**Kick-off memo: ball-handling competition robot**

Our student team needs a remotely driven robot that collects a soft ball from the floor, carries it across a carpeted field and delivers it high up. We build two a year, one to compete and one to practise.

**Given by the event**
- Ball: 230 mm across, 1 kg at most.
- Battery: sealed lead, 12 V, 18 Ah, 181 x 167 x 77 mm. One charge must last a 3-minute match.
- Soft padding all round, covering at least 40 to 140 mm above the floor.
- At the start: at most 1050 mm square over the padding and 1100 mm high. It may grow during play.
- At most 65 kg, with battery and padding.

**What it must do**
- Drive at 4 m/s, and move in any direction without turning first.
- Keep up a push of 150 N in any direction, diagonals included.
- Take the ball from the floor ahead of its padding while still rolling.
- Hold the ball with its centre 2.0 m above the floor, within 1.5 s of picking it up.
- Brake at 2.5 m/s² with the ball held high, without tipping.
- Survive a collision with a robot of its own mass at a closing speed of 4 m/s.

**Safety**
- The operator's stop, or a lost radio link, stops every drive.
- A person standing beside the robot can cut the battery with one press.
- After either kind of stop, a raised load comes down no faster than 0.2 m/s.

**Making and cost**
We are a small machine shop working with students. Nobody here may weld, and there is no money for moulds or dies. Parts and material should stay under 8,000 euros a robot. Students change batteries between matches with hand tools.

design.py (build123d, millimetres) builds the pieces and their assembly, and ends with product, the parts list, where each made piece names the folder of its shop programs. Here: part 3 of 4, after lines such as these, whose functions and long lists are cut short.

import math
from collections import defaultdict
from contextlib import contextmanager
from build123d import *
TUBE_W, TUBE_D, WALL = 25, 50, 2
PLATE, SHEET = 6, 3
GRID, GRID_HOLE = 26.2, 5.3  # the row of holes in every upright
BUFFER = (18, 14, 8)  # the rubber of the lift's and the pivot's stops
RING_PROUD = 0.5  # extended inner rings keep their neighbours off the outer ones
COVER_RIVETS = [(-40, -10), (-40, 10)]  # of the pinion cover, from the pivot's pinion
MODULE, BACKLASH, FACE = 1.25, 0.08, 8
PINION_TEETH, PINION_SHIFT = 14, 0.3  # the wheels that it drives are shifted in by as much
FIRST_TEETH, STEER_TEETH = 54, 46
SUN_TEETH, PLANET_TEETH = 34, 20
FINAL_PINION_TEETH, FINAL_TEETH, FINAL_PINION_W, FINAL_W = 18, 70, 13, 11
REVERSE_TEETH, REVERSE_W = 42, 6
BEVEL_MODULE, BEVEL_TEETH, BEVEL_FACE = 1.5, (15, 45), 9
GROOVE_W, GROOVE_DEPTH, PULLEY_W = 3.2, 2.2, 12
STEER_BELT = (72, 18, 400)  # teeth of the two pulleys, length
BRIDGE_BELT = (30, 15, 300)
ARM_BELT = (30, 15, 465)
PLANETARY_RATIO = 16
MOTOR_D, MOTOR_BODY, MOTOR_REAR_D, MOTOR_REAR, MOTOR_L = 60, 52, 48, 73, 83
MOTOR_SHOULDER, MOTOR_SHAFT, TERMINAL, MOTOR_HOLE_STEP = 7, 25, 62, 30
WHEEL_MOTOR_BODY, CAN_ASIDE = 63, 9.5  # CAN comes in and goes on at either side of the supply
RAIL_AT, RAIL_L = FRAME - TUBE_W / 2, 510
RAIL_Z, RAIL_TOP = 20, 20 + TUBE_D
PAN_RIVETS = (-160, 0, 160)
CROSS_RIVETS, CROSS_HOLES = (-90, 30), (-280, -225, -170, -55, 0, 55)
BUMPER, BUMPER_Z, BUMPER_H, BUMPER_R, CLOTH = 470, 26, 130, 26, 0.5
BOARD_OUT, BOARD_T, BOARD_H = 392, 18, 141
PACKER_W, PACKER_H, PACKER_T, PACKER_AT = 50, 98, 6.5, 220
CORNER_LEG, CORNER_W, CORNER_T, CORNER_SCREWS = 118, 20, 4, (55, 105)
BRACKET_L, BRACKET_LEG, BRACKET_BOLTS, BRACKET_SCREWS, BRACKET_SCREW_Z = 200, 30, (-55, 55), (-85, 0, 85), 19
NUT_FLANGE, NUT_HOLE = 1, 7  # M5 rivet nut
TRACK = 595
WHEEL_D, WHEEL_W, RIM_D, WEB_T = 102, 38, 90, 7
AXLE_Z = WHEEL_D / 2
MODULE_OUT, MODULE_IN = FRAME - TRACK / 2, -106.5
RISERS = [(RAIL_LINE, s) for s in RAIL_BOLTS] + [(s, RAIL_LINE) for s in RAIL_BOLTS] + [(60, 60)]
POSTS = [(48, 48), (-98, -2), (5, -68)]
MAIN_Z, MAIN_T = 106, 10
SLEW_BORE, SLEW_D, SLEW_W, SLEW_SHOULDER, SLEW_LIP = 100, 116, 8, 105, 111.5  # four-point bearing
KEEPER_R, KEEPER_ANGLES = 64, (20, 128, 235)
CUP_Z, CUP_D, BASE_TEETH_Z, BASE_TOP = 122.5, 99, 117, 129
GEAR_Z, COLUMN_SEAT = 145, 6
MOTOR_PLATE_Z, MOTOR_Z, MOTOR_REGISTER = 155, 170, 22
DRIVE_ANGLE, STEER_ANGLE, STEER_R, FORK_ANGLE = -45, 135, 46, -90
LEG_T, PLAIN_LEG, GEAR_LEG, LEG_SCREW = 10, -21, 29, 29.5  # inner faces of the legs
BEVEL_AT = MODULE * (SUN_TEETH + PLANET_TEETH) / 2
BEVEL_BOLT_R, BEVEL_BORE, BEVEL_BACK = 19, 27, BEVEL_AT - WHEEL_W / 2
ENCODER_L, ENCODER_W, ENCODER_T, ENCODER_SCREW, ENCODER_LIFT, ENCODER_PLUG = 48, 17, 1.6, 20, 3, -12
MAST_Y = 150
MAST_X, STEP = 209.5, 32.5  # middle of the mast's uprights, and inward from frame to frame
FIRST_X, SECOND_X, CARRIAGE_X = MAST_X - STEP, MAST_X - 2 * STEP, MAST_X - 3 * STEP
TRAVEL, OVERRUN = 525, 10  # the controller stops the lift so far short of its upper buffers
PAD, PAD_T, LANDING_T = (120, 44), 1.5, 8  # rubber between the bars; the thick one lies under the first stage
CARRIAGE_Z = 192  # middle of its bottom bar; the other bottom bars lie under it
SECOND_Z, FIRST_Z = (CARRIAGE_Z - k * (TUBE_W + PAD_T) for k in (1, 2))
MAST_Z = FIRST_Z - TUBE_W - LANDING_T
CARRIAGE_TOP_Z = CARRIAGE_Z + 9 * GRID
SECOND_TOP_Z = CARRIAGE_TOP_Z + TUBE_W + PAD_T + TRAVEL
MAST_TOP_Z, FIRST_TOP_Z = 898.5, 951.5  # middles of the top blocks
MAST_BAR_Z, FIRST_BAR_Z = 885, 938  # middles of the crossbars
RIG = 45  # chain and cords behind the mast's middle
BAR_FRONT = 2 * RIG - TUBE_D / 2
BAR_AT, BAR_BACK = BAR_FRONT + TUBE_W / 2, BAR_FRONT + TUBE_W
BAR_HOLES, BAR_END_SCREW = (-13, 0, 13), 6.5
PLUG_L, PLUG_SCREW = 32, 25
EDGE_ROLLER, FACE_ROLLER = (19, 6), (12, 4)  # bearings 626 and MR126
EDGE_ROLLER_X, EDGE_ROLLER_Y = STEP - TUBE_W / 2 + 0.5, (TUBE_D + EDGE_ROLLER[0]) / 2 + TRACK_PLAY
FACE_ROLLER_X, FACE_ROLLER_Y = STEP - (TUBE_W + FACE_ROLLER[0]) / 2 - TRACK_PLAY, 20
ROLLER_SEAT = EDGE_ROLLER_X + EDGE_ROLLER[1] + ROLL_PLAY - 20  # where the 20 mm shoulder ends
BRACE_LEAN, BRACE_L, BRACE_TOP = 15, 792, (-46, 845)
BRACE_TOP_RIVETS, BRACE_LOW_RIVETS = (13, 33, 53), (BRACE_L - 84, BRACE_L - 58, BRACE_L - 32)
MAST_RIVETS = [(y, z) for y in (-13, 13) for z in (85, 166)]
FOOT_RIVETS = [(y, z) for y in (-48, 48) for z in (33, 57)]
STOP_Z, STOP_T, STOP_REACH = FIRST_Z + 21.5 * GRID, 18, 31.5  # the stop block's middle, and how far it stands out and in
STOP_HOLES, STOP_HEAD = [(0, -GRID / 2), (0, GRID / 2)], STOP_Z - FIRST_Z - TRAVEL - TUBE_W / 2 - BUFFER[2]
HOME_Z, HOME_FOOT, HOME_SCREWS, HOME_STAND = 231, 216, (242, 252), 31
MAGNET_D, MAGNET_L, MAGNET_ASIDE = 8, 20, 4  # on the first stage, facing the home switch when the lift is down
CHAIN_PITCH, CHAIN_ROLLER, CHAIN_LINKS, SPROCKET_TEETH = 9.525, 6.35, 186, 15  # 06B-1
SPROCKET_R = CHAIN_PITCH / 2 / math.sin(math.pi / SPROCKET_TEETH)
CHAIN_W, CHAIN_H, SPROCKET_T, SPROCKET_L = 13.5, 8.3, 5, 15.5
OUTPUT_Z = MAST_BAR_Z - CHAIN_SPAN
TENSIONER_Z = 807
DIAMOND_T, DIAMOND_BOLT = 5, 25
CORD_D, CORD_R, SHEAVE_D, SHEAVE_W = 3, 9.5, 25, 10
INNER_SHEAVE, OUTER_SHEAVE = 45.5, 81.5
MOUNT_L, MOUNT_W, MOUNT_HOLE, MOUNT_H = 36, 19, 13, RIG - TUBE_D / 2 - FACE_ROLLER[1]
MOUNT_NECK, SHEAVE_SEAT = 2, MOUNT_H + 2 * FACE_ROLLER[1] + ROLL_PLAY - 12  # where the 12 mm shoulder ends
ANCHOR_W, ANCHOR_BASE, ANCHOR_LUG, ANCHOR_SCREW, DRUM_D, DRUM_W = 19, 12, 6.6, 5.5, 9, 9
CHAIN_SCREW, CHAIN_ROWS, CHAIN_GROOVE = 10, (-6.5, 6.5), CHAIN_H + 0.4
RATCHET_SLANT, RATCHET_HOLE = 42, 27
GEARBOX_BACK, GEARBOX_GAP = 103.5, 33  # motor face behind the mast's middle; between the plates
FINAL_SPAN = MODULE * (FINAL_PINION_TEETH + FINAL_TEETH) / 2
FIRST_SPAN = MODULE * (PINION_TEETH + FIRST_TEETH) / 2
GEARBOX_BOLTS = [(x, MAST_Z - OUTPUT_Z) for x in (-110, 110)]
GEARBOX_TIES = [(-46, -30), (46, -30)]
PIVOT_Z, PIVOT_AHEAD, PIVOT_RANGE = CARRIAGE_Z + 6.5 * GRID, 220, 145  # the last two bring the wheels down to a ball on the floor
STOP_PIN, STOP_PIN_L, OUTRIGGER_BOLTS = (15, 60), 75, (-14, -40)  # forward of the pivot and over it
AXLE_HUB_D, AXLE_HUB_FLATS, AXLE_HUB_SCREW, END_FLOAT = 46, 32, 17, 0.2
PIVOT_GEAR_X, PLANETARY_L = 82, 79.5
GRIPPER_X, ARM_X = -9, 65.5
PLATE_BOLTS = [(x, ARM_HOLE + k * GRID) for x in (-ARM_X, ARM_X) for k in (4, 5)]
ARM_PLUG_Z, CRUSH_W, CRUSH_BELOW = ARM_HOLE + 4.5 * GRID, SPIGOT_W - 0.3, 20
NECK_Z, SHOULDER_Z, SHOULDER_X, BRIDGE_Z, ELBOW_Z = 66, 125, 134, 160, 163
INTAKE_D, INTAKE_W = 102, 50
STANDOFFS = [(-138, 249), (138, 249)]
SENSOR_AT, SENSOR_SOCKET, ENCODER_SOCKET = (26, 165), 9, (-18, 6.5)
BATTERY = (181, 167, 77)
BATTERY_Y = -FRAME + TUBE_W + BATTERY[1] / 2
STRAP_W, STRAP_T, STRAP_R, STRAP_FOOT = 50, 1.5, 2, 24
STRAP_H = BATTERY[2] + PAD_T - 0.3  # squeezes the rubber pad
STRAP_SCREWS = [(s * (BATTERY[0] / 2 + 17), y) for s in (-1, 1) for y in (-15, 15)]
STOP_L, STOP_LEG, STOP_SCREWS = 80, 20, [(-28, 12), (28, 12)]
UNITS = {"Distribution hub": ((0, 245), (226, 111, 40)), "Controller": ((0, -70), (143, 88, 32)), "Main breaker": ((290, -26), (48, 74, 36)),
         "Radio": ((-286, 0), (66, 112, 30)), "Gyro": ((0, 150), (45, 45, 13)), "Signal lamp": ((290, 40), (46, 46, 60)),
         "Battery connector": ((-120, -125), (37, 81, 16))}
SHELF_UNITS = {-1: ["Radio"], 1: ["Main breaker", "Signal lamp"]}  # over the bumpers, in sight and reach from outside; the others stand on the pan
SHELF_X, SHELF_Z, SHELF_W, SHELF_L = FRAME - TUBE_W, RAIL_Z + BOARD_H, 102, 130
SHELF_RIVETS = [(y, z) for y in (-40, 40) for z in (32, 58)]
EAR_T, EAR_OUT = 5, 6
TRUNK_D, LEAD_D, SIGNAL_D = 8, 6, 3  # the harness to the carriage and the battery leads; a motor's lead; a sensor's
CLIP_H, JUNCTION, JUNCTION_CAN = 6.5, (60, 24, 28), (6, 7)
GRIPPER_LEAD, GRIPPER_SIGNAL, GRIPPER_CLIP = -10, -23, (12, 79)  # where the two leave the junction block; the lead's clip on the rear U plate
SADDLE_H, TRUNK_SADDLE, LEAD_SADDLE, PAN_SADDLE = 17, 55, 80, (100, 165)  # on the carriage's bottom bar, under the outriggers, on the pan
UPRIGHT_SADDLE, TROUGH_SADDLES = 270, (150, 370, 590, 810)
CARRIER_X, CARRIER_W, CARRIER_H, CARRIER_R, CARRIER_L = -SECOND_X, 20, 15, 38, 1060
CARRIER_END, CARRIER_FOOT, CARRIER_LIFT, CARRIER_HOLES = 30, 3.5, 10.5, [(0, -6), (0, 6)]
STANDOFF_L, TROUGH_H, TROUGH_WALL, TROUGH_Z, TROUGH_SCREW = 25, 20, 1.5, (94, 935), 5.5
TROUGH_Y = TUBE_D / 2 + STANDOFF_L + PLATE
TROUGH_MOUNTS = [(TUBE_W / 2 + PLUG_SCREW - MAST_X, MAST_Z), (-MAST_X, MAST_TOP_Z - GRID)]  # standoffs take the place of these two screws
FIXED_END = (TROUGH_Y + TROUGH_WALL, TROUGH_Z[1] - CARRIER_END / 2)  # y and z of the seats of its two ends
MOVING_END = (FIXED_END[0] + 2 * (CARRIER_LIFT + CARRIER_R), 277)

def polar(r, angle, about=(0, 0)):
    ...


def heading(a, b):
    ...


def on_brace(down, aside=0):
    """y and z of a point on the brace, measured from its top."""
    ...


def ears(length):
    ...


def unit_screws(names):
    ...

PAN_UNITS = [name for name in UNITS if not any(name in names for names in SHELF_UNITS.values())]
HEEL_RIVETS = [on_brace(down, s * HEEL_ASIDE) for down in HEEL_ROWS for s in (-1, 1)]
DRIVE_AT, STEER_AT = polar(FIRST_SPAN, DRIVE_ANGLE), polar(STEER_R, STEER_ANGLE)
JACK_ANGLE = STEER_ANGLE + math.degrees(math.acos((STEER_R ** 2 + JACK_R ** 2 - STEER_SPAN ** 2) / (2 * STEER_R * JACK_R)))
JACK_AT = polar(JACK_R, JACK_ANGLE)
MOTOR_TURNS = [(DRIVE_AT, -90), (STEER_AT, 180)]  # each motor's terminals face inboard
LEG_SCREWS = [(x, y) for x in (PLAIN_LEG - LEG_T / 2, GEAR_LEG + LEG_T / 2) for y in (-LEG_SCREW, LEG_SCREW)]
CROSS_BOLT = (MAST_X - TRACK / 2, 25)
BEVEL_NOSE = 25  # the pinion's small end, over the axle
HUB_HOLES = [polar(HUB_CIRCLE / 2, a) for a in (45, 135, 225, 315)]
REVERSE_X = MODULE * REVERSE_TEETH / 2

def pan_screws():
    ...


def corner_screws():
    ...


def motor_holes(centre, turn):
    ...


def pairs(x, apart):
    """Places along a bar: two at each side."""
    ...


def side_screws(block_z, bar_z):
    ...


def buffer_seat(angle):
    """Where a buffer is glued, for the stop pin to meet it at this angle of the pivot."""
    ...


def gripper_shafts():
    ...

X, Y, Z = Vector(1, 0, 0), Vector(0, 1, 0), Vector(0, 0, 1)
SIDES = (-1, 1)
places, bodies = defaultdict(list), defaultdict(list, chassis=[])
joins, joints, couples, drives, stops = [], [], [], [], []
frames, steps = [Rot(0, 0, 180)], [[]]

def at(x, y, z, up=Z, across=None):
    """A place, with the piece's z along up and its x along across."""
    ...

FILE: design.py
def on(point, z, turn=0, side=1):
    """A place on a shaft along the frame's z; side -1 turns the piece over."""
    return at(*point, z, Z * side, Vector(*polar(1, turn)))


def ahead(x, y, z):
    """The piece's z forward, its y up."""
    return at(x, y, z, Y, -X)


def point(*p):
    return [round(v, 4) for v in (frames[-1] * Pos(*p)).position]


def direction(v):
    return [round(c, 6) for c in (frames[-1] * Pos(v)).position - frames[-1].position]


@contextmanager
def frame(place):
    frames.append(frames[-1] * place)
    yield
    frames.pop()


@contextmanager
def group(name, way, travel=80):
    """Built aside, then put in as one."""
    steps.append([])
    yield
    built = steps.pop()
    steps[-1] += [{"group": name, "steps": built}, {"put": ["@" + name], "from": direction(way), "travel": travel}]


def copy(piece, place, body):
    places[piece].append(frames[-1] * place)
    bodies[body].append(f"{piece}-{len(places[piece])}")
    return bodies[body][-1]


def together(names, way, travel=40):
    steps[-1].append({"put": names, "from": direction(way), "travel": travel} if steps[-1] else {"put": names})
    return names


def fit(piece, where, body, way=None, travel=40):
    """Puts in one copy, or a list of them; each comes along its own z unless a way is given."""
    if isinstance(where, Location):
        return fit(piece, [where], body, way, travel)[0]
    names, ways = [copy(piece, place, body) for place in where], defaultdict(list)
    for name, place in zip(names, where):
        ways[tuple(round(c, 6) for c in (way if way is not None else Plane(place).z_dir))].append(name)
    for v, alike in ways.items():
        together(alike, Vector(v), travel)
    return names


def screws(piece, where, body):
    return fit(piece, where, body, travel=int(piece.rpartition("x")[2]) + 2)


def rivets(grip, where, body, held, kind="Rivet"):
    for name in fit(f"{kind} for {grip} mm", where, body, travel=grip + 8):
        joins.append([name, held, "stake"])


def steel_rivets(grip, where, body, held):
    rivets(grip, where, body, held, "Steel rivet")


def clinch_nuts(where, body, held):
    joins.extend([nut, held, "press"] for nut in fit("Clinch nut", where, body, travel=10))


def glued(piece, place, body, holder):
    joins.append([fit(piece, place, body), holder, "glue"])
    return joins[-1][0]


def wound(piece, place, body):
    # A belt is slipped over its pulleys, and the chain is laid round its sprockets and closed
    steps[-1].append({"put": [copy(piece, place, body)], "in_place": "wound"})
    return bodies[body][-1]


def lay_saddles(where, holder, body):
    joins.extend([saddle, holder, "glue"] for saddle in fit("Cable saddle", where, body))


def bearing(kind, place, seat, seat_body, shaft_body, travel=12):
    rings = together([copy(f"{kind} outer ring", place, seat_body), copy(f"{kind} inner ring", place, shaft_body)], Plane(place).z_dir, travel)
    joins.append([rings[0], seat, "press"])


def motor(place, rotor_place, body, rotor, kind="Motor"):
    return together([copy(kind, place, body), copy(f"{kind} shaft", rotor_place, rotor)], -Plane(place).z_dir)


def motor_pinion(rotor_place, rotor):
    pinion = fit("Motor pinion", rotor_place * Pos(0, 0, MOTOR_SHAFT - 10), rotor, travel=22)
    screws("End screw M4x8", rotor_place * Pos(0, 0, MOTOR_SHAFT), rotor)
    return pinion


def hinge(name, carrier, p, axis=Z, moves=None, **more):
    joints.append({"name": name, "type": "hinge", "on": carrier, "moves": moves or name, "at": point(*p), "axis": direction(axis), **more})


def couple(follows, drive, between, **how):
    couples.append({"follows": follows, "drive": drive, "between": between, **how})


def meshed(teeth, turn, other, toward):
    """The turn at which a gear of other teeth, lying toward this heading, is in mesh."""
    return toward + 180 - (180 + (turn - toward) * teeth) / other


# Each motor gives 0.4 N m lasting and 0.75 N m at its 40 A limit, and runs free at 6000 rpm; gearing passes 90% of the torque.
def drive(joint, by, ratio, speed, motors=1, **more):
    drives.append({"joint": joint, "by": by, "rated": round(0.36 * ratio * motors, 1), "peak": round(0.675 * ratio * motors, 1), "speed": speed, **more})


def lay_wheel(k, fork):
    """The wheel between its legs, in the fork's frame, with the axle along x."""
    wheel, axle = f"wheel {k}", lambda x, side=1: at(x, 0, AXLE_Z, X * side, Z)
    with group(f"wheel and legs {k}", -Z):
        hub = fit("Wheel hub", axle(0), wheel)
        joins.append([fit("Tread", axle(0), wheel, travel=45), hub, "glue"])
        bevel = fit("Bevel wheel", axle(BEVEL_AT, -1), wheel, X)
        screws("Thread lock screw M4x12", [axle(0) * on(polar(BEVEL_BOLT_R, a), WHEEL_W / 2 - WEB_T, side=-1) for a in (0, 120, 240)], wheel)
        for s in SIDES:
            bearing("Wheel bearing", axle(s * WHEEL_W / 2, s), hub, wheel, fork)
        fit("Plain fork leg", at(PLAIN_LEG - LEG_T, 0, AXLE_Z, X), fork, -X)
        fit("Axle spacer", axle(-PLAIN_LEG), fork)
        fit("Tapped fork leg", at(GEAR_LEG, 0, AXLE_Z, X), fork)
        fit("Wheel axle", axle(GEAR_LEG, -1), fork, travel=80)
    hinge(wheel, fork, (0, 0, AXLE_Z), X)
    return bevel


def lay_module(k):
    steer, fork, wheel, shaft, double = f"steer {k}", f"fork {k}", f"wheel {k}", f"bevel shaft {k}", f"double gear {k}"
    jack, rotors, centre, side = f"jackshaft {k}", (f"drive rotor {k}", f"steer rotor {k}"), (0, 0), (BEVEL_AT, 0)
    sun = meshed(PLANET_TEETH, 0, SUN_TEETH, 180)
    turns = meshed(FIRST_TEETH, FORK_ANGLE + sun, PINION_TEETH, DRIVE_ANGLE), meshed(STEER_TEETH, 0, PINION_TEETH, heading(JACK_AT, STEER_AT))
    main_top, plate_top, low = MAIN_Z + MAIN_T, MOTOR_PLATE_Z + PLATE, CUP_Z + 1.5
    hinge(steer, "chassis", (0, 0, MAIN_Z + SLEW_W / 2), moves=fork)
    fit("Lower plate", Pos(0, 0, RAIL_Z - PLATE), "chassis", -Z)
    fit("Thread lock screw M5x8", on(CROSS_BOLT if k % 2 else CROSS_BOLT[::-1], RAIL_Z + WALL), "chassis", travel=60)
    with group(f"module {k}", Z, 260):
        main = fit("Main plate", on(centre, MAIN_Z), "chassis")
        fit("Riser", [on(p, RAIL_Z + WALL) for p in RISERS[:4]], "chassis", -Z)
        fit("Corner post", on(RISERS[4], RAIL_Z), "chassis", -Z)
        screws("Sunk screw M6x20", [on(p, main_top) for p in RISERS], "chassis")
        together([copy("Steering bearing outer ring", on(centre, MAIN_Z), "chassis"), copy("Steering bearing inner ring", on(centre, MAIN_Z), fork)], -Z)
        screws("End screw M5x10", [on(polar(KEEPER_R, a), MAIN_Z, side=-1) for a in KEEPER_ANGLES], "chassis")
        bearing("Small bearing", on(JACK_AT, main_top), main, "chassis", jack)
        with frame(Rot(0, 0, FORK_ANGLE)):
            with group(f"steering hub {k}", Z):
                base = fit("Base pulley", on(centre, MAIN_Z), fork)
                bearing("Small bearing", on(side, CUP_Z), base, fork, shaft)
                bearing("Small bearing", on(side, MAIN_Z, side=-1), base, fork, shaft)
                fit("Bevel shaft", on(side, AXLE_Z + BEVEL_NOSE), shaft, travel=60)
                pinion = fit("Bevel pinion", on(side, AXLE_Z), shaft, -Z)
                planet = fit("Bevel shaft gear", on(side, low), shaft)
                screws("End screw M4x8", [on(side, low + FACE + END_FLOAT), on(side, AXLE_Z + BEVEL_NOSE, side=-1)], shaft)
                with group(f"double gear on its bearings {k}", Z):
                    cluster = fit("Double gear hub", on(centre, low, sun), double)
                    large = glued("Double gear wheel", on(centre, GEAR_Z, sun), double, cluster)  # with retaining compound
                    bearing("Column bearing", on(centre, low, side=-1), cluster, double, fork)
                    bearing("Column bearing", on(centre, GEAR_Z + FACE), cluster, double, fork)
                column = fit("Centre column", on(centre, CUP_Z), fork, travel=45)
                screws("Column screw M4x20", on(centre, MAIN_Z, side=-1), fork)
                joins.append([fit("Encoder magnet", on(centre, plate_top - 3), fork), column, "glue"])
            fit("Clamp ring", on(centre, MAIN_Z - SHEET), fork, -Z)
            bevel = lay_wheel(k, fork)
            screws("Cap screw M5x30", [on(p, CUP_Z) for p in LEG_SCREWS], fork)
            hinge(shaft, fork, (*side, CUP_Z))
            hinge(double, fork, (0, 0, GEAR_Z))
        pulley = fit("Steering pulley", on(JACK_AT, main_top + 1.5), jack)
        belt = wound("Steering belt", on(centre, main_top + 1.5 + PULLEY_W / 2, JACK_ANGLE), "chassis")
        fit("Jackshaft", on(JACK_AT, main_top - 5), jack)
        gear = fit("Steering gear", on(JACK_AT, GEAR_Z), jack)
        fit("Set screw", at(JACK_AT[0], JACK_AT[1] + 10, main_top + 5.5 + PULLEY_W, Y), jack, travel=10)
        fit("Motor post", [on(p, main_top) for p in POSTS], "chassis")
        fit("Module cover", on(centre, main_top), "chassis", travel=50)
        with group(f"motor plate {k}", Z):
            plate = fit("Motor plate", on(centre, MOTOR_PLATE_Z), "chassis")
            bearing("Small bearing", on(JACK_AT, MOTOR_PLATE_Z, side=-1), plate, "chassis", jack)
            fit("Encoder housing", on(centre, plate_top, 45), "chassis")
            fit("Encoder board", on(centre, plate_top + ENCODER_LIFT, 45), "chassis")
            screws("Cap screw M3x10", [on(polar(s * ENCODER_SCREW, 45), plate_top + ENCODER_LIFT + ENCODER_T) for s in SIDES], "chassis")
            motors, pinions = [], []
            for (p, facing_turn), turn, rotor, kind in zip(MOTOR_TURNS, turns, rotors, ("Wheel motor", "Motor")):
                fit("Motor spacer", on(p, plate_top, facing_turn + 90), "chassis")
                motors.append(motor(on(p, MOTOR_Z, facing_turn, -1), on(p, MOTOR_Z, turn, -1), "chassis", rotor, kind))
                screws("Sunk screw M5x25", [on(hole, MOTOR_PLATE_Z, side=-1) for hole in motor_holes(p, facing_turn + 90)], "chassis")
                pinions.append(motor_pinion(on(p, MOTOR_Z, turn, -1), rotor))
                hinge(rotor, "chassis", (*p, MOTOR_Z))
        screws("Sunk screw M5x55", [on(p, plate_top) for p in POSTS], "chassis")
    screws("Sunk screw M6x20", [on(p, RAIL_Z - PLATE, side=-1) for p in RISERS], "chassis")
    hinge(jack, "chassis", (*JACK_AT, GEAR_Z))
    bevel_ratio, first_ratio = BEVEL_TEETH[1] / BEVEL_TEETH[0], FIRST_TEETH / PINION_TEETH
    couple(jack, steer, [pulley, base], belt=belt)
    couple(rotors[1], jack, [pinions[1], gear], ratio=-STEER_TEETH / PINION_TEETH)
    couple(shaft, wheel, [pinion, bevel], ratio=bevel_ratio)
    couple(double, shaft, [cluster, planet], ratio=-PLANET_TEETH / SUN_TEETH)
    couple(rotors[0], double, [pinions[0], large], ratio=-first_ratio)  # the steering turns this rotor too, by the same ratio
    drive(steer, motors[1], STEER_BELT[0] / STEER_BELT[1] * STEER_TEETH / PINION_TEETH, 2400)
    drive(wheel, motors[0], bevel_ratio * first_ratio * PLANET_TEETH / SUN_TEETH, 5000, **{"with": steer})


def quarter(k):
    return Rot(0, 0, 90 * k)


def module_place(k):
    return quarter(k) * Pos(TRACK / 2, TRACK / 2)


def lay_chassis():
    middle = RAIL_Z + TUBE_D / 2
    pan = fit("Belly pan", Pos(0, 0, RAIL_Z - SHEET), "chassis")
    clinch_nuts([on(p, RAIL_Z - SHEET, side=-1) for p in pan_screws()], "chassis", pan)
    lay_saddles([Pos(s * PAN_SADDLE[0], PAN_SADDLE[1], RAIL_Z) for s in SIDES], pan, "chassis")
    for k in range(4):
        with frame(quarter(k)):
            rail = fit("Chassis rail", ahead(RAIL_AT, 0, middle), "chassis", Z, 60)
            rivets(5, [on((RAIL_AT, y), RAIL_Z - SHEET, side=-1) for y in PAN_RIVETS], "chassis", rail)
            joins.extend([nut, rail, "stake"] for nut in fit("Rivet nut", [on((RAIL_AT, y), RAIL_TOP) for y in BRACKET_BOLTS], "chassis"))
    for s, rail in zip(SIDES, ("Chassis rail-3", "Chassis rail-1")):
        with group(f"shelf {len(places['Side shelf']) + 1} with its nuts", Z):
            shelf = fit("Side shelf", at(s * SHELF_X, 0, SHELF_Z, Z, X * s), "chassis")
            clinch_nuts([on(p, SHELF_Z - SHEET, side=-1) for p in unit_screws(SHELF_UNITS[s])], "chassis", shelf)
        rivets(5, [at(s * (SHELF_X - SHEET), y, z, -X * s) for y, z in SHELF_RIVETS], "chassis", rail)
    for s in SIDES:
        rail = fit("Cross rail", ahead(s * MAST_X, 0, middle), "chassis", Z, 60)
        rivets(5, [on((s * MAST_X, y), RAIL_Z - SHEET, side=-1) for y in CROSS_RIVETS], "chassis", rail)
    for k in range(4):
        with frame(module_place(k)):
            lay_module(k + 1)


def lying(y, z):
    """A bar across the robot."""
    return at(0, y, z, X, -Z)


def face_screws(points, body):
    """Into the spigots and plugs, from behind and from the front."""
    spots = [(s * x, z) for x, z in points for s in SIDES]
    screws("Button screw M5x10", [at(x, side * TUBE_D / 2, z, Y * side) for x, z in spots for side in SIDES if side < 0 or (x, z) not in TROUGH_MOUNTS], body)
    screws("Standoff M5x25", [at(x, TUBE_D / 2, z, Y) for x, z in spots if (x, z) in TROUGH_MOUNTS], body)


def lay_block(piece, place, body, way, travel=60):
    with group(f"{piece.lower()} {len(places[piece]) + 1} with its rollers", way, travel), frame(place):
        fit(piece, Location(), body)
        for back in (0, FACE_ROLLER[1]):
            fit("Face roller", [at(FACE_ROLLER_X, s * FACE_ROLLER_Y - back, 0, Y) for s in SIDES], body, X)
        fit("Roller dowel", at(FACE_ROLLER_X, 0, 0, Y), body, travel=80)
        fit("Edge roller", [at(EDGE_ROLLER_X, s * EDGE_ROLLER_Y, 0, X) for s in SIDES], body)
        fit("Roller axle", [at(ROLLER_SEAT, s * EDGE_ROLLER_Y, 0, X) for s in SIDES], body)


def lay_frame(name, x, z, left=None):
    """The bottom bar, its two blocks and the uprights of a moving frame."""
    body = name.lower()
    bottom = fit(f"{name} bottom bar", lying(0, z), body)
    for s in SIDES:
        lay_block("Corner block", at(s * x, 0, z, Z, X * s), body, X * s)
    for s, piece in zip(SIDES, (left or f"{name} upright", f"{name} upright")):
        fit(piece, at(s * x, 0, z + TUBE_W / 2, Z, X * s), body)
    face_screws([(x - GRID, z), (x, z + GRID)], body)
    return bottom


def lay_pad(z, side, holder, body, piece="Stop pad"):
    return glued(piece, on((0, 0), z + side * TUBE_W / 2, side=side), body, holder)


def lay_sheave(place, holder, body):
    with frame(place):
        fit("Sheave mount", Location(), body)
        rivets(8, [Pos(s * MOUNT_HOLE, 0, PLATE) for s in SIDES], body, holder)
        sheave = fit("Cord sheave", Pos(0, 0, MOUNT_H + FACE_ROLLER[1]), body)
        for out in (0, FACE_ROLLER[1]):
            joins.append([fit("Face roller", Pos(0, 0, MOUNT_H + out), body), sheave, "press"])
        fit("Sheave axle", Pos(0, 0, SHEAVE_SEAT), body)


def lay_crossbar(piece, x, z, ratchet, body):
    tube = fit(piece, lying(-BAR_AT, z), body)
    fit("Crossbar plug", [at(s * (x + TUBE_W / 2), -BAR_AT, z, X * s, -Z * s) for s in SIDES], body)
    screws("Button screw M5x10", [at(s * x, -BAR_BACK, z + up, -Y) for s in SIDES for up in BAR_HOLES], body)
    for s in SIDES:
        with frame(at(s * ratchet, -BAR_BACK, z, -Y) * Rot(0, 0, -s * RATCHET_SLANT)):
            fit("Ratchet plate", Location(), body)
            rivets(8, [Pos(side * RATCHET_HOLE, 0, PLATE) for side in SIDES], body, tube)
            fit("Ratchet shaft", on((0, 0), 0, 60 * s, -1), body, Z, 70)
            fit("E-clip", on((0, 0), -TUBE_W - 0.25, 90, -1), body, -Y, 25)
    return tube


def lay_top(x, block_z, body):
    for s in SIDES:
        lay_block("Top block", at(s * x, 0, block_z, -Z, -X * s), body, Z, 140)
    face_screws([(x, block_z - GRID)], body)


def lay_side_plates(kind, x, block_z, bar_z, body):
    for s, hand in zip(SIDES, ("Left", "Right")):
        fit(f"{hand} {kind} plate", at(s * (x + (TUBE_W + PLATE) / 2), 0, 0, X), body, X * s)
        screws("Sunk screw M5x16", [at(s * (x + TUBE_W / 2 + PLATE), y, z, X * s) for y, z in side_screws(block_z, bar_z)], body)


def lay_anchors(x, z, body):
    anchors = fit("Cord anchor", [at(s * x, -TUBE_D / 2, z, -Y) for s in SIDES], body)
    fit("Thread lock screw M4x12", [at(p, WALL - TUBE_D / 2, z, Y) for p in pairs(x, ANCHOR_SCREW)], body, travel=65)
    return anchors


def lay_carriage():
    body = "carriage"
    bottom = lay_frame("Carriage", CARRIAGE_X, CARRIAGE_Z)
    for s in SIDES:
        fit("Crush block", Pos(s * CARRIAGE_X, 0, PIVOT_Z), body, travel=200)
        with group(f"outrigger {len(places['Outrigger']) + 1}", Y):
            tube = fit("Outrigger", ahead(s * CARRIAGE_X, PIVOT_AHEAD, PIVOT_Z), body)
            fit("Tube plug", at(s * CARRIAGE_X, TUBE_D / 2, PIVOT_Z, -Y), body)
            screws("Button screw M5x10", [on((s * CARRIAGE_X, TUBE_D / 2 + PLUG_SCREW), PIVOT_Z + side * TUBE_D / 2, side=side) for side in SIDES], body)
        screws("Button screw M5x60", [at(s * CARRIAGE_X, -TUBE_D / 2, PIVOT_Z + side * GRID / 2, -Y) for side in SIDES], body)
        lay_saddles([on((s * CARRIAGE_X, LEAD_SADDLE), PIVOT_Z - TUBE_D / 2, side=-1)], tube, body)
    with group("carriage top", Z):
        top = fit("Carriage top bar", lying(0, CARRIAGE_TOP_Z), body)
        for s in SIDES:
            lay_block("Corner block", at(s * CARRIAGE_X, 0, CARRIAGE_TOP_Z, -Z, X * s), body, X * s)
    face_screws([(CARRIAGE_X - GRID, CARRIAGE_TOP_Z), (CARRIAGE_X, CARRIAGE_TOP_Z - GRID)], body)
    lay_anchors(INNER_SHEAVE + CORD_R, CARRIAGE_Z, body)
    fit("Junction block", at(0, TUBE_D / 2, CARRIAGE_Z, Y), body)
    rivets(5, [at(x, TUBE_D / 2 + SHEET, CARRIAGE_Z, Y) for x, _ in ears(JUNCTION[0])], body, bottom)
    lay_saddles([at(-TRUNK_SADDLE, TUBE_D / 2, CARRIAGE_Z, Y, Z)], bottom, body)
    for k, s in enumerate(SIDES, 1):
        lay_saddles([at(s * CARRIAGE_X, TUBE_D / 2, UPRIGHT_SADDLE, Y)], f"Carriage upright-{k}", body)
    return bottom, top

def lay_second_stage():
    body, end = "second stage", SECOND_TOP_Z - TUBE_W / 2
    bottom = lay_frame("Second stage", SECOND_X, SECOND_Z)
    low_pad = lay_pad(SECOND_Z, 1, bottom, body)
    for s in SIDES:
        lay_sheave(at(s * INNER_SHEAVE, -TUBE_D / 2, SECOND_Z, -Y), bottom, body)
    lay_anchors(OUTER_SHEAVE + CORD_R, SECOND_Z, body)
    with group("carriage frame", Z, 820):
        carriage_bottom, carriage_top = lay_carriage()
    fit("Tube plug", [Pos(s * SECOND_X, 0, end) for s in SIDES], body)
    face_screws([(SECOND_X, end - PLUG_SCREW)], body)
    with group("second stage top", Z):
        top = fit("Second stage top bar", lying(0, SECOND_TOP_Z), body)
        high_pad = lay_pad(SECOND_TOP_Z, -1, top, body)
        for s in SIDES:
            lay_sheave(at(s * INNER_SHEAVE, -TUBE_D / 2, SECOND_TOP_Z, -Y), top, body)
    fit("Button screw M5x10", [Pos(s * SECOND_X, side * GRID / 2, end + WALL) for s in SIDES for side in SIDES], body)
    stops.extend([{"joint": "carriage lift", "at": 0, "between": [carriage_bottom, low_pad]}, {"joint": "carriage lift", "at": TRAVEL, "between": [carriage_top, high_pad]}])


def chain_screws(piece, side):
    fit(piece, [at(side * CHAIN_SCREW - SPROCKET_R, WALL - TUBE_D / 2, FIRST_Z + row, Y) for row in CHAIN_ROWS], "first stage", travel=80)


def lay_first_stage():
    body = "first stage"
    bottom = lay_frame("First stage", FIRST_X, FIRST_Z, "Left first stage upright")
    lay_pad(FIRST_Z, 1, bottom, body)
    for s in SIDES:
        lay_sheave(at(s * OUTER_SHEAVE, -TUBE_D / 2, FIRST_Z, -Y), bottom, body)
    bracket = fit("Chain bracket", at(-SPROCKET_R, -TUBE_D / 2, FIRST_Z, -Y), body)
    chain_screws("Thread lock screw M4x12", -1)
    fit("Home magnet", at(-FIRST_X - MAGNET_ASIDE, -TUBE_D / 2, HOME_Z, -Y), body)
    fit("Cap screw M3x6", at(-FIRST_X - MAGNET_ASIDE, WALL - TUBE_D / 2, HOME_Z, Y), body, travel=60)
    return bracket


def lay_first_stage_top():
    body = "first stage"
    lay_top(FIRST_X, FIRST_TOP_Z, body)
    with group("first stage crossbar", -Y):
        tube = lay_crossbar("First stage crossbar", FIRST_X, FIRST_BAR_Z, INNER_SHEAVE - CORD_R, body)
        for s in SIDES:
            lay_sheave(at(s * OUTER_SHEAVE, -BAR_FRONT, FIRST_BAR_Z, Y, Z), tube, body)
    lay_side_plates("stage", FIRST_X, FIRST_TOP_Z, FIRST_BAR_Z, body)


def lay_gearbox():
    """In the frame of the motors' faces, with the output shaft on z."""
    out, lay, front = (0, 0), (0, FINAL_SPAN), PLATE + GEARBOX_GAP
    turn, chain = meshed(FINAL_TEETH, 0, FINAL_PINION_TEETH, 90), GEARBOX_BACK - RIG
    with group("lift gearbox", -Z):
        back, pinions, motors = fit("Gearbox plate", Location(), "chassis"), [], []
        for k, s in enumerate(SIDES, 1):
            p, rotor = (s * FIRST_SPAN, FINAL_SPAN), f"lift rotor {k}"
            shaft = on(p, 0, meshed(FIRST_TEETH, turn, PINION_TEETH, heading(lay, p)))
            motors.append(motor(on(p, 0, heading(lay, p)), shaft, "chassis", rotor))
            screws("Sunk screw M5x16", [on(hole, PLATE) for hole in motor_holes(p, 90)], "chassis")
            pinions.append(motor_pinion(shaft, rotor))
            hinge(rotor, "chassis", (*p, 0))
        bearing("Shaft bearing", on(out, PLATE), back, "chassis", "lift output")
        bearing("Shaft bearing", on(lay, PLATE, turn), back, "chassis", "layshaft")
        fit("Layshaft", on(lay, -RING_PROUD, turn), "layshaft")
        gear = fit("Layshaft gear", on(lay, front - 2.2 - FINAL_PINION_W - FACE, turn), "layshaft")
        final = fit("Final pinion", on(lay, front - 2.2 - FINAL_PINION_W, turn), "layshaft")
        fit("Output shaft", on(out, -RING_PROUD), "lift output")
        fit("Middle spacer", on(out, PLATE + 2), "lift output", travel=60)
        wheel = fit("Output gear", on(out, front - 2 - FINAL_W), "lift output")
        fit("Gearbox spacer", [on(p, PLATE) for p in GEARBOX_BOLTS + GEARBOX_TIES], "chassis")
        fit("Gearbox cover", on(out, PLATE), "chassis", travel=60)
        with group("gearbox front", Z):
            plate = fit("Gearbox front plate", Pos(0, 0, front), "chassis")
            bearing("Shaft bearing", on(out, front, side=-1), plate, "chassis", "lift output")
            bearing("Shaft bearing", on(lay, front, turn, -1), plate, "chassis", "layshaft")
        fit("Gearbox stand", [on(p, front + PLATE) for p in GEARBOX_BOLTS], "chassis")
        screws("Cap screw M5x55", [on(p, 0, side=-1) for p in GEARBOX_BOLTS + GEARBOX_TIES], "chassis")
        fit("Lock nut", [on(p, front + PLATE) for p in GEARBOX_TIES], "chassis")
        sprocket = fit("Sprocket", on(out, chain), "lift output")
        screws("End screw M5x10", [on(out, -RING_PROUD, side=-1), on(out, chain + SPROCKET_T / 2)], "lift output")
        screws("End screw M5x10", [on(lay, -RING_PROUD, side=-1), on(lay, front + PLATE + RING_PROUD)], "layshaft")
    screws("End screw M5x10", [on(p, GEARBOX_BACK + TUBE_D / 2) for p in GEARBOX_BOLTS], "chassis")
    hinge("lift output", "chassis", (*out, chain))
    hinge("layshaft", "chassis", (*lay, PLATE))
    couple("layshaft", "lift output", [final, wheel], ratio=-FINAL_TEETH / FINAL_PINION_TEETH)
    for k, pinion in enumerate(pinions, 1):
        couple(f"lift rotor {k}", "layshaft", [pinion, gear], ratio=-FIRST_TEETH / PINION_TEETH)
    drive("lift", motors[0], FINAL_TEETH / FINAL_PINION_TEETH * FIRST_TEETH / PINION_TEETH * 1000 / SPROCKET_R, 800, len(motors))
    return sprocket


def lay_lift():
    body, outside = "chassis", MAST_X + TUBE_W / 2
    with group("mast foot", Z):
        bottom = fit("Mast bottom bar", lying(0, MAST_Z), body)
        pad = lay_pad(MAST_Z, 1, bottom, body, "Landing pad")
        fit("Tube plug", [at(s * (MAST_X - TUBE_W / 2), 0, MAST_Z, X * s, Z) for s in SIDES], body)
        face_screws([(MAST_X - TUBE_W / 2 - PLUG_SCREW, MAST_Z)], body)
        for s in SIDES:
            tube = fit("Mast upright", at(s * MAST_X, 0, 0, Z, X * s), body, X * s)
            fit("Mast gusset", at(s * (outside + SHEET / 2), 0, 0, X), body, X * s)
            steel_rivets(5, [at(s * (outside + SHEET), y, z, X * s) for y, z in MAST_RIVETS], body, tube)
            fit("Cap screw M5x12", [at(s * (outside - TUBE_W + WALL), side * GRID / 2, MAST_Z, X * s) for side in SIDES], body)
            joins.extend([nut, tube, "stake"] for nut in fit("Rivet nut", [at(s * MAST_X, TUBE_D / 2, STOP_Z + z, Y) for _, z in STOP_HOLES], body))
        with frame(ahead(0, -GEARBOX_BACK, OUTPUT_Z)):
            lower = lay_gearbox()
    for k, s in enumerate(SIDES, 1):
        steel_rivets(5, [at(s * (outside + SHEET), y, z, X * s) for y, z in FOOT_RIVETS], body, f"Cross rail-{k}")
    with group("first stage frame", Z, 800):
        bracket = lay_first_stage()
    buffers = []
    for k, s in enumerate(SIDES, 1):
        with frame(at(s * MAST_X, TUBE_D / 2, STOP_Z, Y, -X * s)):
            with group(f"stop block {k} with its buffer", Z):
                block = fit("Stop block", Location(), body)
                buffers.append(glued("Buffer", at(STOP_REACH - BUFFER[0] / 2, -s * STOP_HEAD, STOP_T - BUFFER[1] / 2, -Y * s), body, block))
            screws("Cap screw M5x25", [on(p, STOP_T) for p in STOP_HOLES], body)
    stops.extend([{"joint": "lift", "at": 0, "between": ["First stage bottom bar-1", pad]}, {"joint": "lift", "at": TRAVEL, "between": ["Corner block-1", buffers[0]]}])
    lay_top(MAST_X, MAST_TOP_Z, body)
    with group("second stage frame", Z, 840):
        lay_second_stage()
    lay_first_stage_top()
    with group("mast crossbar", -Y):
        lay_crossbar("Mast crossbar", MAST_X, MAST_BAR_Z, OUTER_SHEAVE - CORD_R, body)
        with frame(ahead(0, -BAR_AT, MAST_BAR_Z)):
            centre, face, chain = (0, 0), TUBE_W / 2 + DIAMOND_T, BAR_AT - RIG
            fit("Crush sleeve", [on((s * DIAMOND_BOLT, 0), -TUBE_W / 2) for s in SIDES], body)
            for s in SIDES:
                plate = fit("Bearing plate", on(centre, s * TUBE_W / 2, side=s), body)
                bearing("Shaft bearing", on(centre, s * face, side=s), plate, body, "top sprocket")
            screws("Button screw M5x45", [on((s * DIAMOND_BOLT, 0), face) for s in SIDES], body)
            fit("Lock nut", [on((s * DIAMOND_BOLT, 0), -face, 30, -1) for s in SIDES], body)
            fit("Top shaft", on(centre, -face - 2), "top sprocket", travel=60)
            upper = fit("Sprocket", on(centre, chain, 180), "top sprocket")
            screws("End screw M5x10", [on(centre, -face - 2, side=-1), on(centre, chain + SPROCKET_T / 2)], "top sprocket")
            hinge("top sprocket", body, (0, 0, chain))
    lay_side_plates("mast", MAST_X, MAST_TOP_Z, MAST_BAR_Z, body)
    with group("home switch on its bracket", -Y), frame(at(0, -TUBE_D / 2 - HOME_STAND, 0, -Y)):
        fit("Home bracket", Location(), body)
        fit("Home switch", on((-FIRST_X, HOME_Z), 0, 90, -1), body)
        screws("Cap screw M3x10", [on((-FIRST_X, HOME_Z + s * GRID / 2), 4) for s in SIDES], body)
    screws("Cap screw M4x60", [at(-HOME_FOOT, TUBE_D / 2, z, Y) for z in HOME_SCREWS], body)
    for k, s in enumerate(SIDES, 1):
        brace = fit("Brace", at(s * MAST_X, *BRACE_TOP, Vector(0, *polar(1, -90 - BRACE_LEAN)), X * s), body, -X * s)
        steel_rivets(8, [at(s * (outside + PLATE), *on_brace(down), X * s) for down in BRACE_TOP_RIVETS], body, brace)
        fit("Brace gusset", at(s * (outside + SHEET / 2), 0, 0, X), body, X * s, 12)
        steel_rivets(5, [at(s * (outside + SHEET), *on_brace(down), X * s) for down in BRACE_LOW_RIVETS], body, brace)
        steel_rivets(5, [at(s * (outside + SHEET), y, z, X * s) for y, z in HEEL_RIVETS], body, f"Cross rail-{k}")
    chain = wound("Chain", ahead(0, -RIG, OUTPUT_Z), body)
    joins.append([wound("Chain tensioner", Pos(SPROCKET_R, -RIG, TENSIONER_Z), body), chain, "clamp"])  # pinned between the chain's ends by two joining links
    comb = copy("Chain comb", at(-SPROCKET_R, -RIG, FIRST_Z, -Y), "first stage")
    steps[-1].append({"put": [comb], "path": [direction(X * 10), direction(Z * 200)]})
    chain_screws("Thread lock screw M4x25", 1)
    for name, carrier, moves, z in (("lift", body, "first stage", FIRST_Z), ("second lift", "first stage", "second stage", SECOND_Z), ("carriage lift", "second stage", "carriage", CARRIAGE_Z)):
        joints.append({"name": name, "type": "slide", "on": carrier, "moves": moves, "at": point(0, 0, z), "axis": [0, 0, 1], "range": [0, TRAVEL]})
    couple("lift output", "lift", [lower, bracket], belt=chain, ratio=360 / (SPROCKET_TEETH * CHAIN_PITCH))
    couple("top sprocket", "lift output", [upper, lower], belt=chain)
    # Each cord loop is tied to the frames on both sides of its sheaves, so all three slides travel alike.
    couples.extend({"follows": inner, "drive": outer, "ratio": 1, "cable": True} for inner, outer in (("second lift", "lift"), ("carriage lift", "second lift")))


def lay_energy_chain():
    body, (fixed_y, fixed_z), (moving_y, moving_z) = "chassis", FIXED_END, MOVING_END
    with group("trough with its arms", Y):
        trough = fit("Chain trough", Pos(CARRIER_X, TROUGH_Y, 0), body)
        fit("Trough arm", [at(CARRIER_X, TROUGH_Y, z, -Y) for _, z in TROUGH_MOUNTS], body)
        screws("Button screw M4x8", [at(CARRIER_X + s * TROUGH_SCREW, fixed_y, z, Y) for s in SIDES for _, z in TROUGH_MOUNTS], body)
        with frame(ahead(CARRIER_X, fixed_y, fixed_z)):
            fit("Energy chain", Location(), body)
            rivets(5, [on(p, CARRIER_FOOT) for p in CARRIER_HOLES], body, trough)
        lay_saddles([at(CARRIER_X - TUBE_W / 2, TROUGH_Y + TROUGH_H / 2, z, -X) for z in TROUGH_SADDLES], trough, body)
    screws("Cap screw M5x16", [at(x, TROUGH_Y, z, Y) for x, z in TROUGH_MOUNTS], body)
    body, under, bolts = "carriage", PIVOT_Z - TUBE_D / 2, [(-CARRIAGE_X, PIVOT_AHEAD + y) for y in OUTRIGGER_BOLTS]
    with group("hanger with the chain's end", -Z, 30):
        hanger = fit("Chain hanger", at(-CARRIAGE_X, moving_y, under, Z, -Y), body)
        with frame(at(CARRIER_X, moving_y, moving_z, -Y)):
            clinch_nuts([on(p, -SHEET, side=-1) for p in CARRIER_HOLES], body, hanger)
            fit("Energy chain end", Location(), body)
            screws("Button screw M4x10", [on(p, CARRIER_FOOT) for p in CARRIER_HOLES], body)
    screws("Button screw M5x60", [on(p, under + TUBE_D) for p in bolts], body)
    fit("Lock nut", [on(p, under - SHEET, side=-1) for p in bolts], body)


def lay_gripper():
    """In a frame with z square to the U plates and y along the arms."""
    body, face, p = "gripper", TUBE_D / 2 + PLATE, (REVERSE_X, BRIDGE_Z)
    low, belt_z = MOTOR_SHOULDER - face, MOTOR_SHOULDER - face + REVERSE_W
    names = ["reverser", "right elbow", "left elbow", "right intake", "left intake"]
    shafts = list(zip(names, gripper_shafts(), [meshed(REVERSE_TEETH, 0, REVERSE_TEETH, 180), 0, 0, 0, 0]))
    rear = fit("Rear U plate", Pos(0, 0, -face), body)
    fit("Motor bush", [on(hole, -face) for hole in motor_holes(p, -30)], body)
    glued("Cable clip", on(GRIPPER_CLIP, -face, side=-1), body, rear)
    by = motor(on(p, -face, -30), on(p, -face), body, "intake rotor")
    screws("Sunk screw M5x16", [on(hole, -TUBE_D / 2) for hole in motor_holes(p, -30)], body)
    driver = fit("Intake motor gear", on(p, low), "intake rotor")
    small, large = {"intake rotor": fit("Motor pulley", on(p, belt_z), "intake rotor")}, {}
    screws("End screw M4x8", on(p, MOTOR_SHAFT - face), "intake rotor")
    hinge("intake rotor", body, (*p, -face))
    joins.append([fit("CAN terminator", on(p, -face, -30) * at(MOTOR_D / 2, -CAN_ASIDE, -TERMINAL, X), body), by[0], "press"])
    for name, q, turn in shafts:
        wheel = INTAKE_W * name.endswith("intake")
        bearing("Shaft bearing", on(q, -face, turn, -1), rear, body, name)  # only a push fit in the two plastic plates: the flanges and the end screws hold it
        fit("Intake shaft" if wheel else "Gripper shaft", on(q, -face - 2 - wheel, turn), name, travel=70)
        if wheel:
            fit("Intake wheel", on(q, -face - 2 - wheel), name, -Z, 60)
            fit("Middle spacer", on(q, low), name, travel=70)
            large[name] = fit("Large pulley", on(q, belt_z + PULLEY_W), name, travel=70)
        elif name == "reverser":
            follower = fit("Reversing gear", on(q, low, turn), name, travel=70)
            small[name] = fit("Small pulley", on(q, belt_z, turn), name, travel=70)
        else:
            fit("Short spacer", on(q, low), name, travel=70)
            large[name] = fit("Large pulley", on(q, belt_z), name, travel=70)
            small[name] = fit("Small pulley", on(q, belt_z + PULLEY_W), name, travel=70)
        fit(*(("Long spacer", on(q, belt_z + PULLEY_W)) if name == "reverser" else ("Middle spacer", on(q, belt_z + 2 * PULLEY_W))), name, travel=50)
        screws("End screw M5x10", on(q, -face - 2 - wheel, side=-1), name)
        hinge(name, body, (*q, 0))
    centres, belts = {name: q for name, q, _ in shafts} | {"intake rotor": p}, {}
    for piece, z, big, little in (("Bridge belt", -PULLEY_W, "left elbow", "intake rotor"), ("Bridge belt", -PULLEY_W, "right elbow", "reverser"),
                                  ("Arm belt", 0, "left intake", "left elbow"), ("Arm belt", 0, "right intake", "right elbow")):
        belts[big] = wound(piece, on(centres[big], z, heading(centres[big], centres[little])), body)
    arms = []
    for k, s in enumerate(SIDES, 1):
        with group(f"gripper arm {k}", Z, 70):
            arms.append(fit("Gripper arm", at(s * ARM_X, 0, 0, Y), body))
            fit("Arm plug", at(s * ARM_X, ARM_PLUG_Z, 0, Y), body, travel=50)
            if s < 0:
                fit("Stop pin", at(TUBE_W / 2 - WALL - ARM_X, *STOP_PIN[::-1], -X), body)
                screws("End screw M5x10", at(TUBE_W / 2 - ARM_X, *STOP_PIN[::-1], X), body)
    fit("Plate standoff", [on(q, -TUBE_D / 2) for q in STANDOFFS], body, travel=70)
    with group("front U plate with its bearings", Z):
        front = fit("Front U plate", Pos(0, 0, TUBE_D / 2), body)
        for name, q, turn in shafts:
            bearing("Shaft bearing", on(q, face, turn), front, body, name)
        fit("Ball sensor", on(SENSOR_AT, face), body)
        screws("Cap screw M3x12", [on(polar(s * GRID / 2, 0, SENSOR_AT), TUBE_D / 2, side=-1) for s in SIDES], body)
    screws("Washer screw M5x75", [on(q, -face, side=-1) for q in PLATE_BOLTS + STANDOFFS], body)
    fit("Washer nut", [on(q, face) for q in PLATE_BOLTS + STANDOFFS], body)
    for name, q, _ in shafts:
        screws("End screw M5x10", on(q, face + 2), name)
    for big, little in (("left intake", "left elbow"), ("left elbow", "intake rotor")):
        couple(little, big, [small[little], large[big]], belt=belts[big])
    couple("reverser", "intake rotor", [follower, driver], ratio=-1)
    for big, little in (("right elbow", "reverser"), ("right intake", "right elbow")):
        couple(big, little, [large[big], small[little]], belt=belts[big])
    drive("left intake", by, BRIDGE_BELT[0] / BRIDGE_BELT[1] * ARM_BELT[0] / ARM_BELT[1], 8000)
    return arms


def lay_pivot():
    """In a frame with z along the pivot's axis, x forward and y up."""
    centre, p, inner, outer = (0, 0), (-FINAL_SPAN, 0), CARRIAGE_X - TUBE_W / 2, CARRIAGE_X + TUBE_W / 2
    turn, far, left = meshed(FINAL_TEETH, 0, FINAL_PINION_TEETH, 180), outer + PLANETARY_L, GRIPPER_X - ARM_X - TUBE_W / 2
    case, sun, carrier = together([copy("Planetary case", on(p, outer, 0, -1), "carriage"), copy("Planetary input", on(p, outer, 0, -1), "pivot rotor"),
                                   copy("Planetary output", on(p, outer, turn, -1), "pivot pinion")], Z, 60)
    bearing("Shaft bearing", on(p, inner, turn, -1), "Outrigger-2", "carriage", "pivot pinion", 30)
    by = motor(on(p, far, -MOTOR_HOLE_STEP, -1), on(p, far, 0, -1), "carriage", "pivot rotor")
    fit("Cap screw M5x90", [on(hole, outer - WALL, side=-1) for hole in motor_holes(p, 0)], "carriage", travel=115)
    fit("Thin spacer", on(p, inner - 2, side=-1), "pivot pinion")
    pinion = fit("Final pinion", on(p, PIVOT_GEAR_X - 2, turn), "pivot pinion", -Z)
    screws("End screw M5x10", on(p, PIVOT_GEAR_X - 2, side=-1), "pivot pinion")
    fit("Pinion cover", on(p, inner, side=-1), "carriage")
    rivets(5, [on((p[0] + x, y), inner - SHEET, side=-1) for x, y in COVER_RIVETS], "carriage", "Outrigger-2")
    fit("Axle hub", on(centre, -inner, 90), "carriage")
    fit("Thread lock screw M5x8", [on((0, s * AXLE_HUB_SCREW), -inner - WALL, side=-1) for s in SIDES], "carriage")
    fit("Gear end hub", on(centre, inner, 90, -1), "carriage")
    fit("Thread lock screw M5x8", [on((s * AXLE_HUB_SCREW, 0), inner + WALL) for s in SIDES], "carriage")
    for piece, angle, side in (("Stow stop", 0, 1), ("Floor stop", PIVOT_RANGE, -1)):
        with group(f"{piece.lower()} with its buffer", Y * side, 40):
            wedge = fit(piece, on(centre, CARRIAGE_X, side=side), "carriage")
            buffer = glued("Buffer", at(*buffer_seat(angle), CARRIAGE_X, X, Z), "carriage", wedge)
        fit("Washer screw M5x75" if side > 0 else "Washer nut", [at(x, side * (TUBE_D / 2 + PLATE), CARRIAGE_X, Y * side) for x in OUTRIGGER_BOLTS], "carriage", travel=120)
        stops.append({"joint": "pivot", "at": angle, "between": ["Stop pin-1", buffer]})
    with group("whole gripper", X, 200):
        with frame(at(0, 0, GRIPPER_X, X, -Z)):
            arms = lay_gripper()
        fit("Gear spacer", on(centre, GRIPPER_X + ARM_X + TUBE_W / 2), "gripper")
        gear = fit("Pivot gear", on(centre, PIVOT_GEAR_X), "gripper")
        fit("Cap screw M5x25", [on(hole, GRIPPER_X + ARM_X + TUBE_W / 2 - WALL, side=-1) for hole in HUB_HOLES], "gripper", travel=50)
        bearing("Shaft bearing", on(centre, PIVOT_GEAR_X + FACE, 90), gear, "gripper", "carriage")
        bearing("Shaft bearing", on(centre, left, 90, -1), arms[1], "gripper", "carriage")
        together([copy("Pivot encoder", on(centre, left + TUBE_W), "gripper"), copy("Pivot encoder rotor", on(centre, left + TUBE_W, 90), "carriage")], Z)
        fit("Cap screw M5x12", [on(hole, left + TUBE_W - WALL, side=-1) for hole in HUB_HOLES[2:]], "gripper")
    fit("Pivot axle", on(centre, -outer, 90), "carriage", -Z, 260)
    screws("End screw M5x10", [on(centre, s * outer, side=s) for s in SIDES], "carriage")
    hinge("pivot", "carriage", (0, 0, GRIPPER_X), -Z, "gripper", range=[0, PIVOT_RANGE])
    hinge("pivot pinion", "carriage", (*p, inner), -Z)
    hinge("pivot rotor", "carriage", (*p, far), -Z)
    couple("pivot pinion", "pivot", [pinion, gear], ratio=-FINAL_TEETH / FINAL_PINION_TEETH)
    couple("pivot rotor", "pivot pinion", [sun, carrier], ratio=PLANETARY_RATIO, unit=True)
    drive("pivot", by, PLANETARY_RATIO * FINAL_TEETH / FINAL_PINION_TEETH, 360)


def lay_units(names, z):
    for name in names:
        fit(name, Pos(*UNITS[name][0], z), "chassis", travel=70)
        screws("Button screw M4x10", [Pos(*p, z + EAR_T) for p in unit_screws([name])], "chassis")


def lay_electrics():
    lay_units(PAN_UNITS, RAIL_Z)
    front = BATTERY_Y + BATTERY[1] / 2
    fit("Battery stop", Pos(0, front, RAIL_Z), "chassis")
    screws("Button screw M4x8", [Pos(x, front + y, RAIL_Z + SHEET) for x, y in STOP_SCREWS], "chassis")


def lay_battery():
    fit("Battery", Pos(0, BATTERY_Y, RAIL_Z), "chassis", travel=200)
    with group("battery strap with its pad", Z, 200):
        strap = fit("Battery strap", Pos(0, BATTERY_Y, RAIL_Z), "chassis")
        joins.append([fit("Battery pad", Pos(0, BATTERY_Y, RAIL_Z + STRAP_H - PAD_T), "chassis", -Z, 90), strap, "glue"])
    screws("Button screw M4x8", [Pos(x, BATTERY_Y + y, RAIL_Z + STRAP_T) for x, y in STRAP_SCREWS], "chassis")


def lay_bumper(k):
    inside, seat = BOARD_OUT - BOARD_T, RAIL_TOP + NUT_FLANGE
    with frame(quarter(k)), group(f"bumper {k + 1}", Y, 150):
        kind, soft = ("End", "Side")[k % 2], at(0, BOARD_OUT, BUMPER_Z + BUMPER_H / 2, Y)
        board = fit(f"{kind} bumper board", at(0, BOARD_OUT, RAIL_Z, -Y), "chassis", Y)
        for place in [at(s * PACKER_AT, inside, RAIL_Z + PACKER_H / 2, -Y) for s in SIDES] + [at(0, inside, RAIL_Z + PACKER_W / 2, -Y, Z)]:
            glued("Bumper packer", place, "chassis", board)
        fit("Bumper bracket", at(0, inside, seat, Z, -X), "chassis", -Y)
        screws("Wood screw 3.5x16", [at(x, inside - SHEET, seat + BRACKET_SCREW_Z, -Y) for x in BRACKET_SCREWS], "chassis")
        pad = fit(f"{kind} bumper pad", soft, "chassis", travel=90)
        joins.extend([[pad, board, "glue"], [fit(f"{kind} bumper cover", soft, "chassis", travel=90), pad, "glue"]])  # the cloth goes on round the board and is stapled there
    fit("Cap screw M5x16", [quarter(k) * Pos(x, RAIL_AT, seat + SHEET) for x in BRACKET_BOLTS], "chassis", travel=200)


def lay_bumpers():
    """Each slides on from its own side, the front one under the gripper; the corner plates then tie them into a ring."""
    for k in (1, 3, 0, 2):
        lay_bumper(k)
    for k in range(4):
        with frame(quarter(k) * Pos(BOARD_OUT, BOARD_OUT, RAIL_Z + BOARD_H)):
            fit("Bumper corner", Location(), "chassis", travel=120)
            screws("Wood screw 3x20", [on(p, CORNER_T) for p in corner_screws()], "chassis")


def lay_robot():
    lay_chassis()
    lay_electrics()
    with frame(Pos(0, MAST_Y, 0)):
        lay_lift()
        lay_energy_chain()
    for names in SHELF_UNITS.values():
        lay_units(names, SHELF_Z)
    with frame(at(0, MAST_Y + PIVOT_AHEAD, PIVOT_Z, X)):
        lay_pivot()
    lay_bumpers()
    lay_battery()


def copies(name, piece):
    return [place * piece for place in places[name]]


# ---- Cords and cables

def cord(x, body, low, high, anchor, ratchet):
    """One loop: from the ratchet shaft on the frame outside, round both sheaves, through the anchor on the frame inside, and back."""
    out, across = math.copysign(CORD_R, x), X * math.copysign(1, x)
    way = [(ratchet[0], x - out, ratchet[1], Z), (body, x - out, high, Z), (body, x, high + CORD_R, across), (body, x + out, high, -Z), (anchor[0], x + out, anchor[1], -Z),
           (body, x + out, low, -Z), (body, x, low - CORD_R, -across), (body, x - out, low, Z), (ratchet[0], x - out, ratchet[1], Z)]
    return [{"d": CORD_D, "finish": "white rope", "through": [[b, point(px, MAST_Y - RIG, pz), direction(v)] for b, px, pz, v in half]} for half in (way[:5], way[4:])]


def cable(d, colour, *way, body="chassis"):
    """Through corner points, each rounded to a little over three diameters; a body's name among them carries the points after it."""
    corners = []
    for item in way:
        if isinstance(item, str):
            body = item
        else:
            corners.append((body, Vector(item)))
    runs = [(b - a).normalized() for (_, a), (_, b) in zip(corners, corners[1:])]
    marks = [(*corners[0], runs[0])]
    for (carrier, p), before, after in zip(corners[1:], runs, runs[1:]):
        short = 3.1 * d * math.tan(math.radians(before.get_angle(after)) / 2)
        marks += [(carrier, p - before * short, before), (carrier, p + after * short, after)] if short > 0.5 else [(carrier, p, after)]
    marks.append((*corners[-1], runs[-1]))
    return {"d": d, "finish": f"{colour} rubber", "through": [[carrier, point(*p), direction(v)] for carrier, p, v in marks]}


def spanning(first, second, between=()):
    """Two laid lengths of one cable, with a free span between them."""
    return first | {"through": [*first["through"], *between, *second["through"]]}


def in_module(k, p, z):
    return (module_place(k) * Pos(*p, z)).position


def module_cables(k):
    """Each motor's lead drops beside its module and runs to the hub; the encoder's goes to the controller."""
    (_, hub_y), (hub_l, hub_w, _) = UNITS["Distribution hub"]
    leads, lane = [], 186
    for centre, turn in MOTOR_TURNS:
        start = in_module(k, polar(MOTOR_D / 2, turn, centre), MOTOR_Z + TERMINAL)
        drop = in_module(k, (centre[0], MODULE_IN - 10) if turn == -90 else (MODULE_IN - 16, centre[1]), start.Z)
        s, x, y = math.copysign(1, start.X), drop.X, drop.Y
        if abs(x) > MAST_X and y > 0:
            way = [(x, y, 82)] + [(s * across, hub_y - 22, z) for across, z in ((240, 82), (lane, 82), (lane, 44), (150, 44), (135, 32), (hub_l / 2, 32))]
        elif abs(x) > MAST_X:
            way = [(x, y, 82), (s * lane, y, 82), (s * lane, y, 32), (s * lane, hub_y + 42, 32), (s * hub_l / 2, hub_y + 42, 32)]
        elif y > 0:
            way = [(x, y, 36), (s * 85, y, 36), (s * 85, hub_y + hub_w / 2, 36)]
        else:
            way = [(x, y, 32), (s * (lane - 10), -195, 32), (s * (lane - 10), hub_y + 25, 32), (s * hub_l / 2, hub_y + 25, 32)]
        leads.append(cable(LEAD_D, "red", start, drop, *way))
    plug, drop = in_module(k, polar(ENCODER_PLUG, 45), MOTOR_Z), in_module(k, (-72, -72), MOTOR_Z + 12)
    port = UNITS["Controller"][0][1] + math.copysign(33, y)
    return leads + [cable(SIGNAL_D, "black", plug - Z * 4.4, plug + Z * 12, drop, (drop.X, drop.Y, 88), (s * lane, drop.Y, 88), (s * lane, port, 88), (s * 30, port, 72), (s * 30, port, 46))]


def can_cables():
    """One line from device to device: controller, left lift motor, round the four modules, right lift motor, gyro, hub. It goes on in the trunk."""
    (drive_x, drive_y), (steer_x, steer_y), r, z, low = DRIVE_AT, STEER_AT, MOTOR_D / 2, MOTOR_Z + TERMINAL, RAIL_Z + 4
    out, lane = MODULE_IN - 16, 36
    into = [((drive_x + CAN_ASIDE, drive_y - r), z), ((drive_x + CAN_ASIDE, out), z), ((lane, out), low)]
    onward = [((steer_x - r, steer_y + CAN_ASIDE), z), ((out + 6, steer_y + CAN_ASIDE), z), ((out + 6, lane), low)]
    link = [(p, z) for p in ((drive_x - CAN_ASIDE, drive_y - r), (drive_x - CAN_ASIDE, -78), (-30, -78), (-78, -30), (-78, steer_y - CAN_ASIDE), (steer_x - r, steer_y - CAN_ASIDE))]

    def laid(k, way):
        return [in_module(k, p, height) for p, height in way]

    lift_x, lift_y, lift_z = FIRST_SPAN + r, MAST_Y - GEARBOX_BACK - TERMINAL, OUTPUT_Z + FINAL_SPAN
    brain, gyro_back, gyro_front, hub = (UNITS[name][0][1] + s * UNITS[name][1][1] / 2 for name, s in (("Controller", 1), ("Gyro", -1), ("Gyro", 1), ("Distribution hub", -1)))
    ways = [laid(k, link) for k in range(4)] + [laid(k, onward) + laid(k + 1, into)[::-1] for k in (3, 0, 1)]
    for s, rear in zip(SIDES, (laid(2, onward), laid(3, into))):
        ways.append(rear + [(s * 164, -290, low), (s * 164, lift_y, low), (s * 164, lift_y, lift_z + CAN_ASIDE), (s * lift_x, lift_y, lift_z + CAN_ASIDE)])
    for s, end in zip(SIDES, ([(-86, brain + 14, 26), (-60, brain + 14, 26), (-60, brain, 26)], [(86, lift_y, 33), (86, 112, 33), (40, 112, 33), (0, 112, 26), (0, gyro_back, 26)])):
        ways.append([(s * lift_x, lift_y, lift_z - CAN_ASIDE), (s * 86, lift_y, lift_z - CAN_ASIDE)] + end)
    return [cable(SIGNAL_D, "yellow", *way) for way in ways + [[(0, gyro_front, 26), (0, hub, 26)]]]
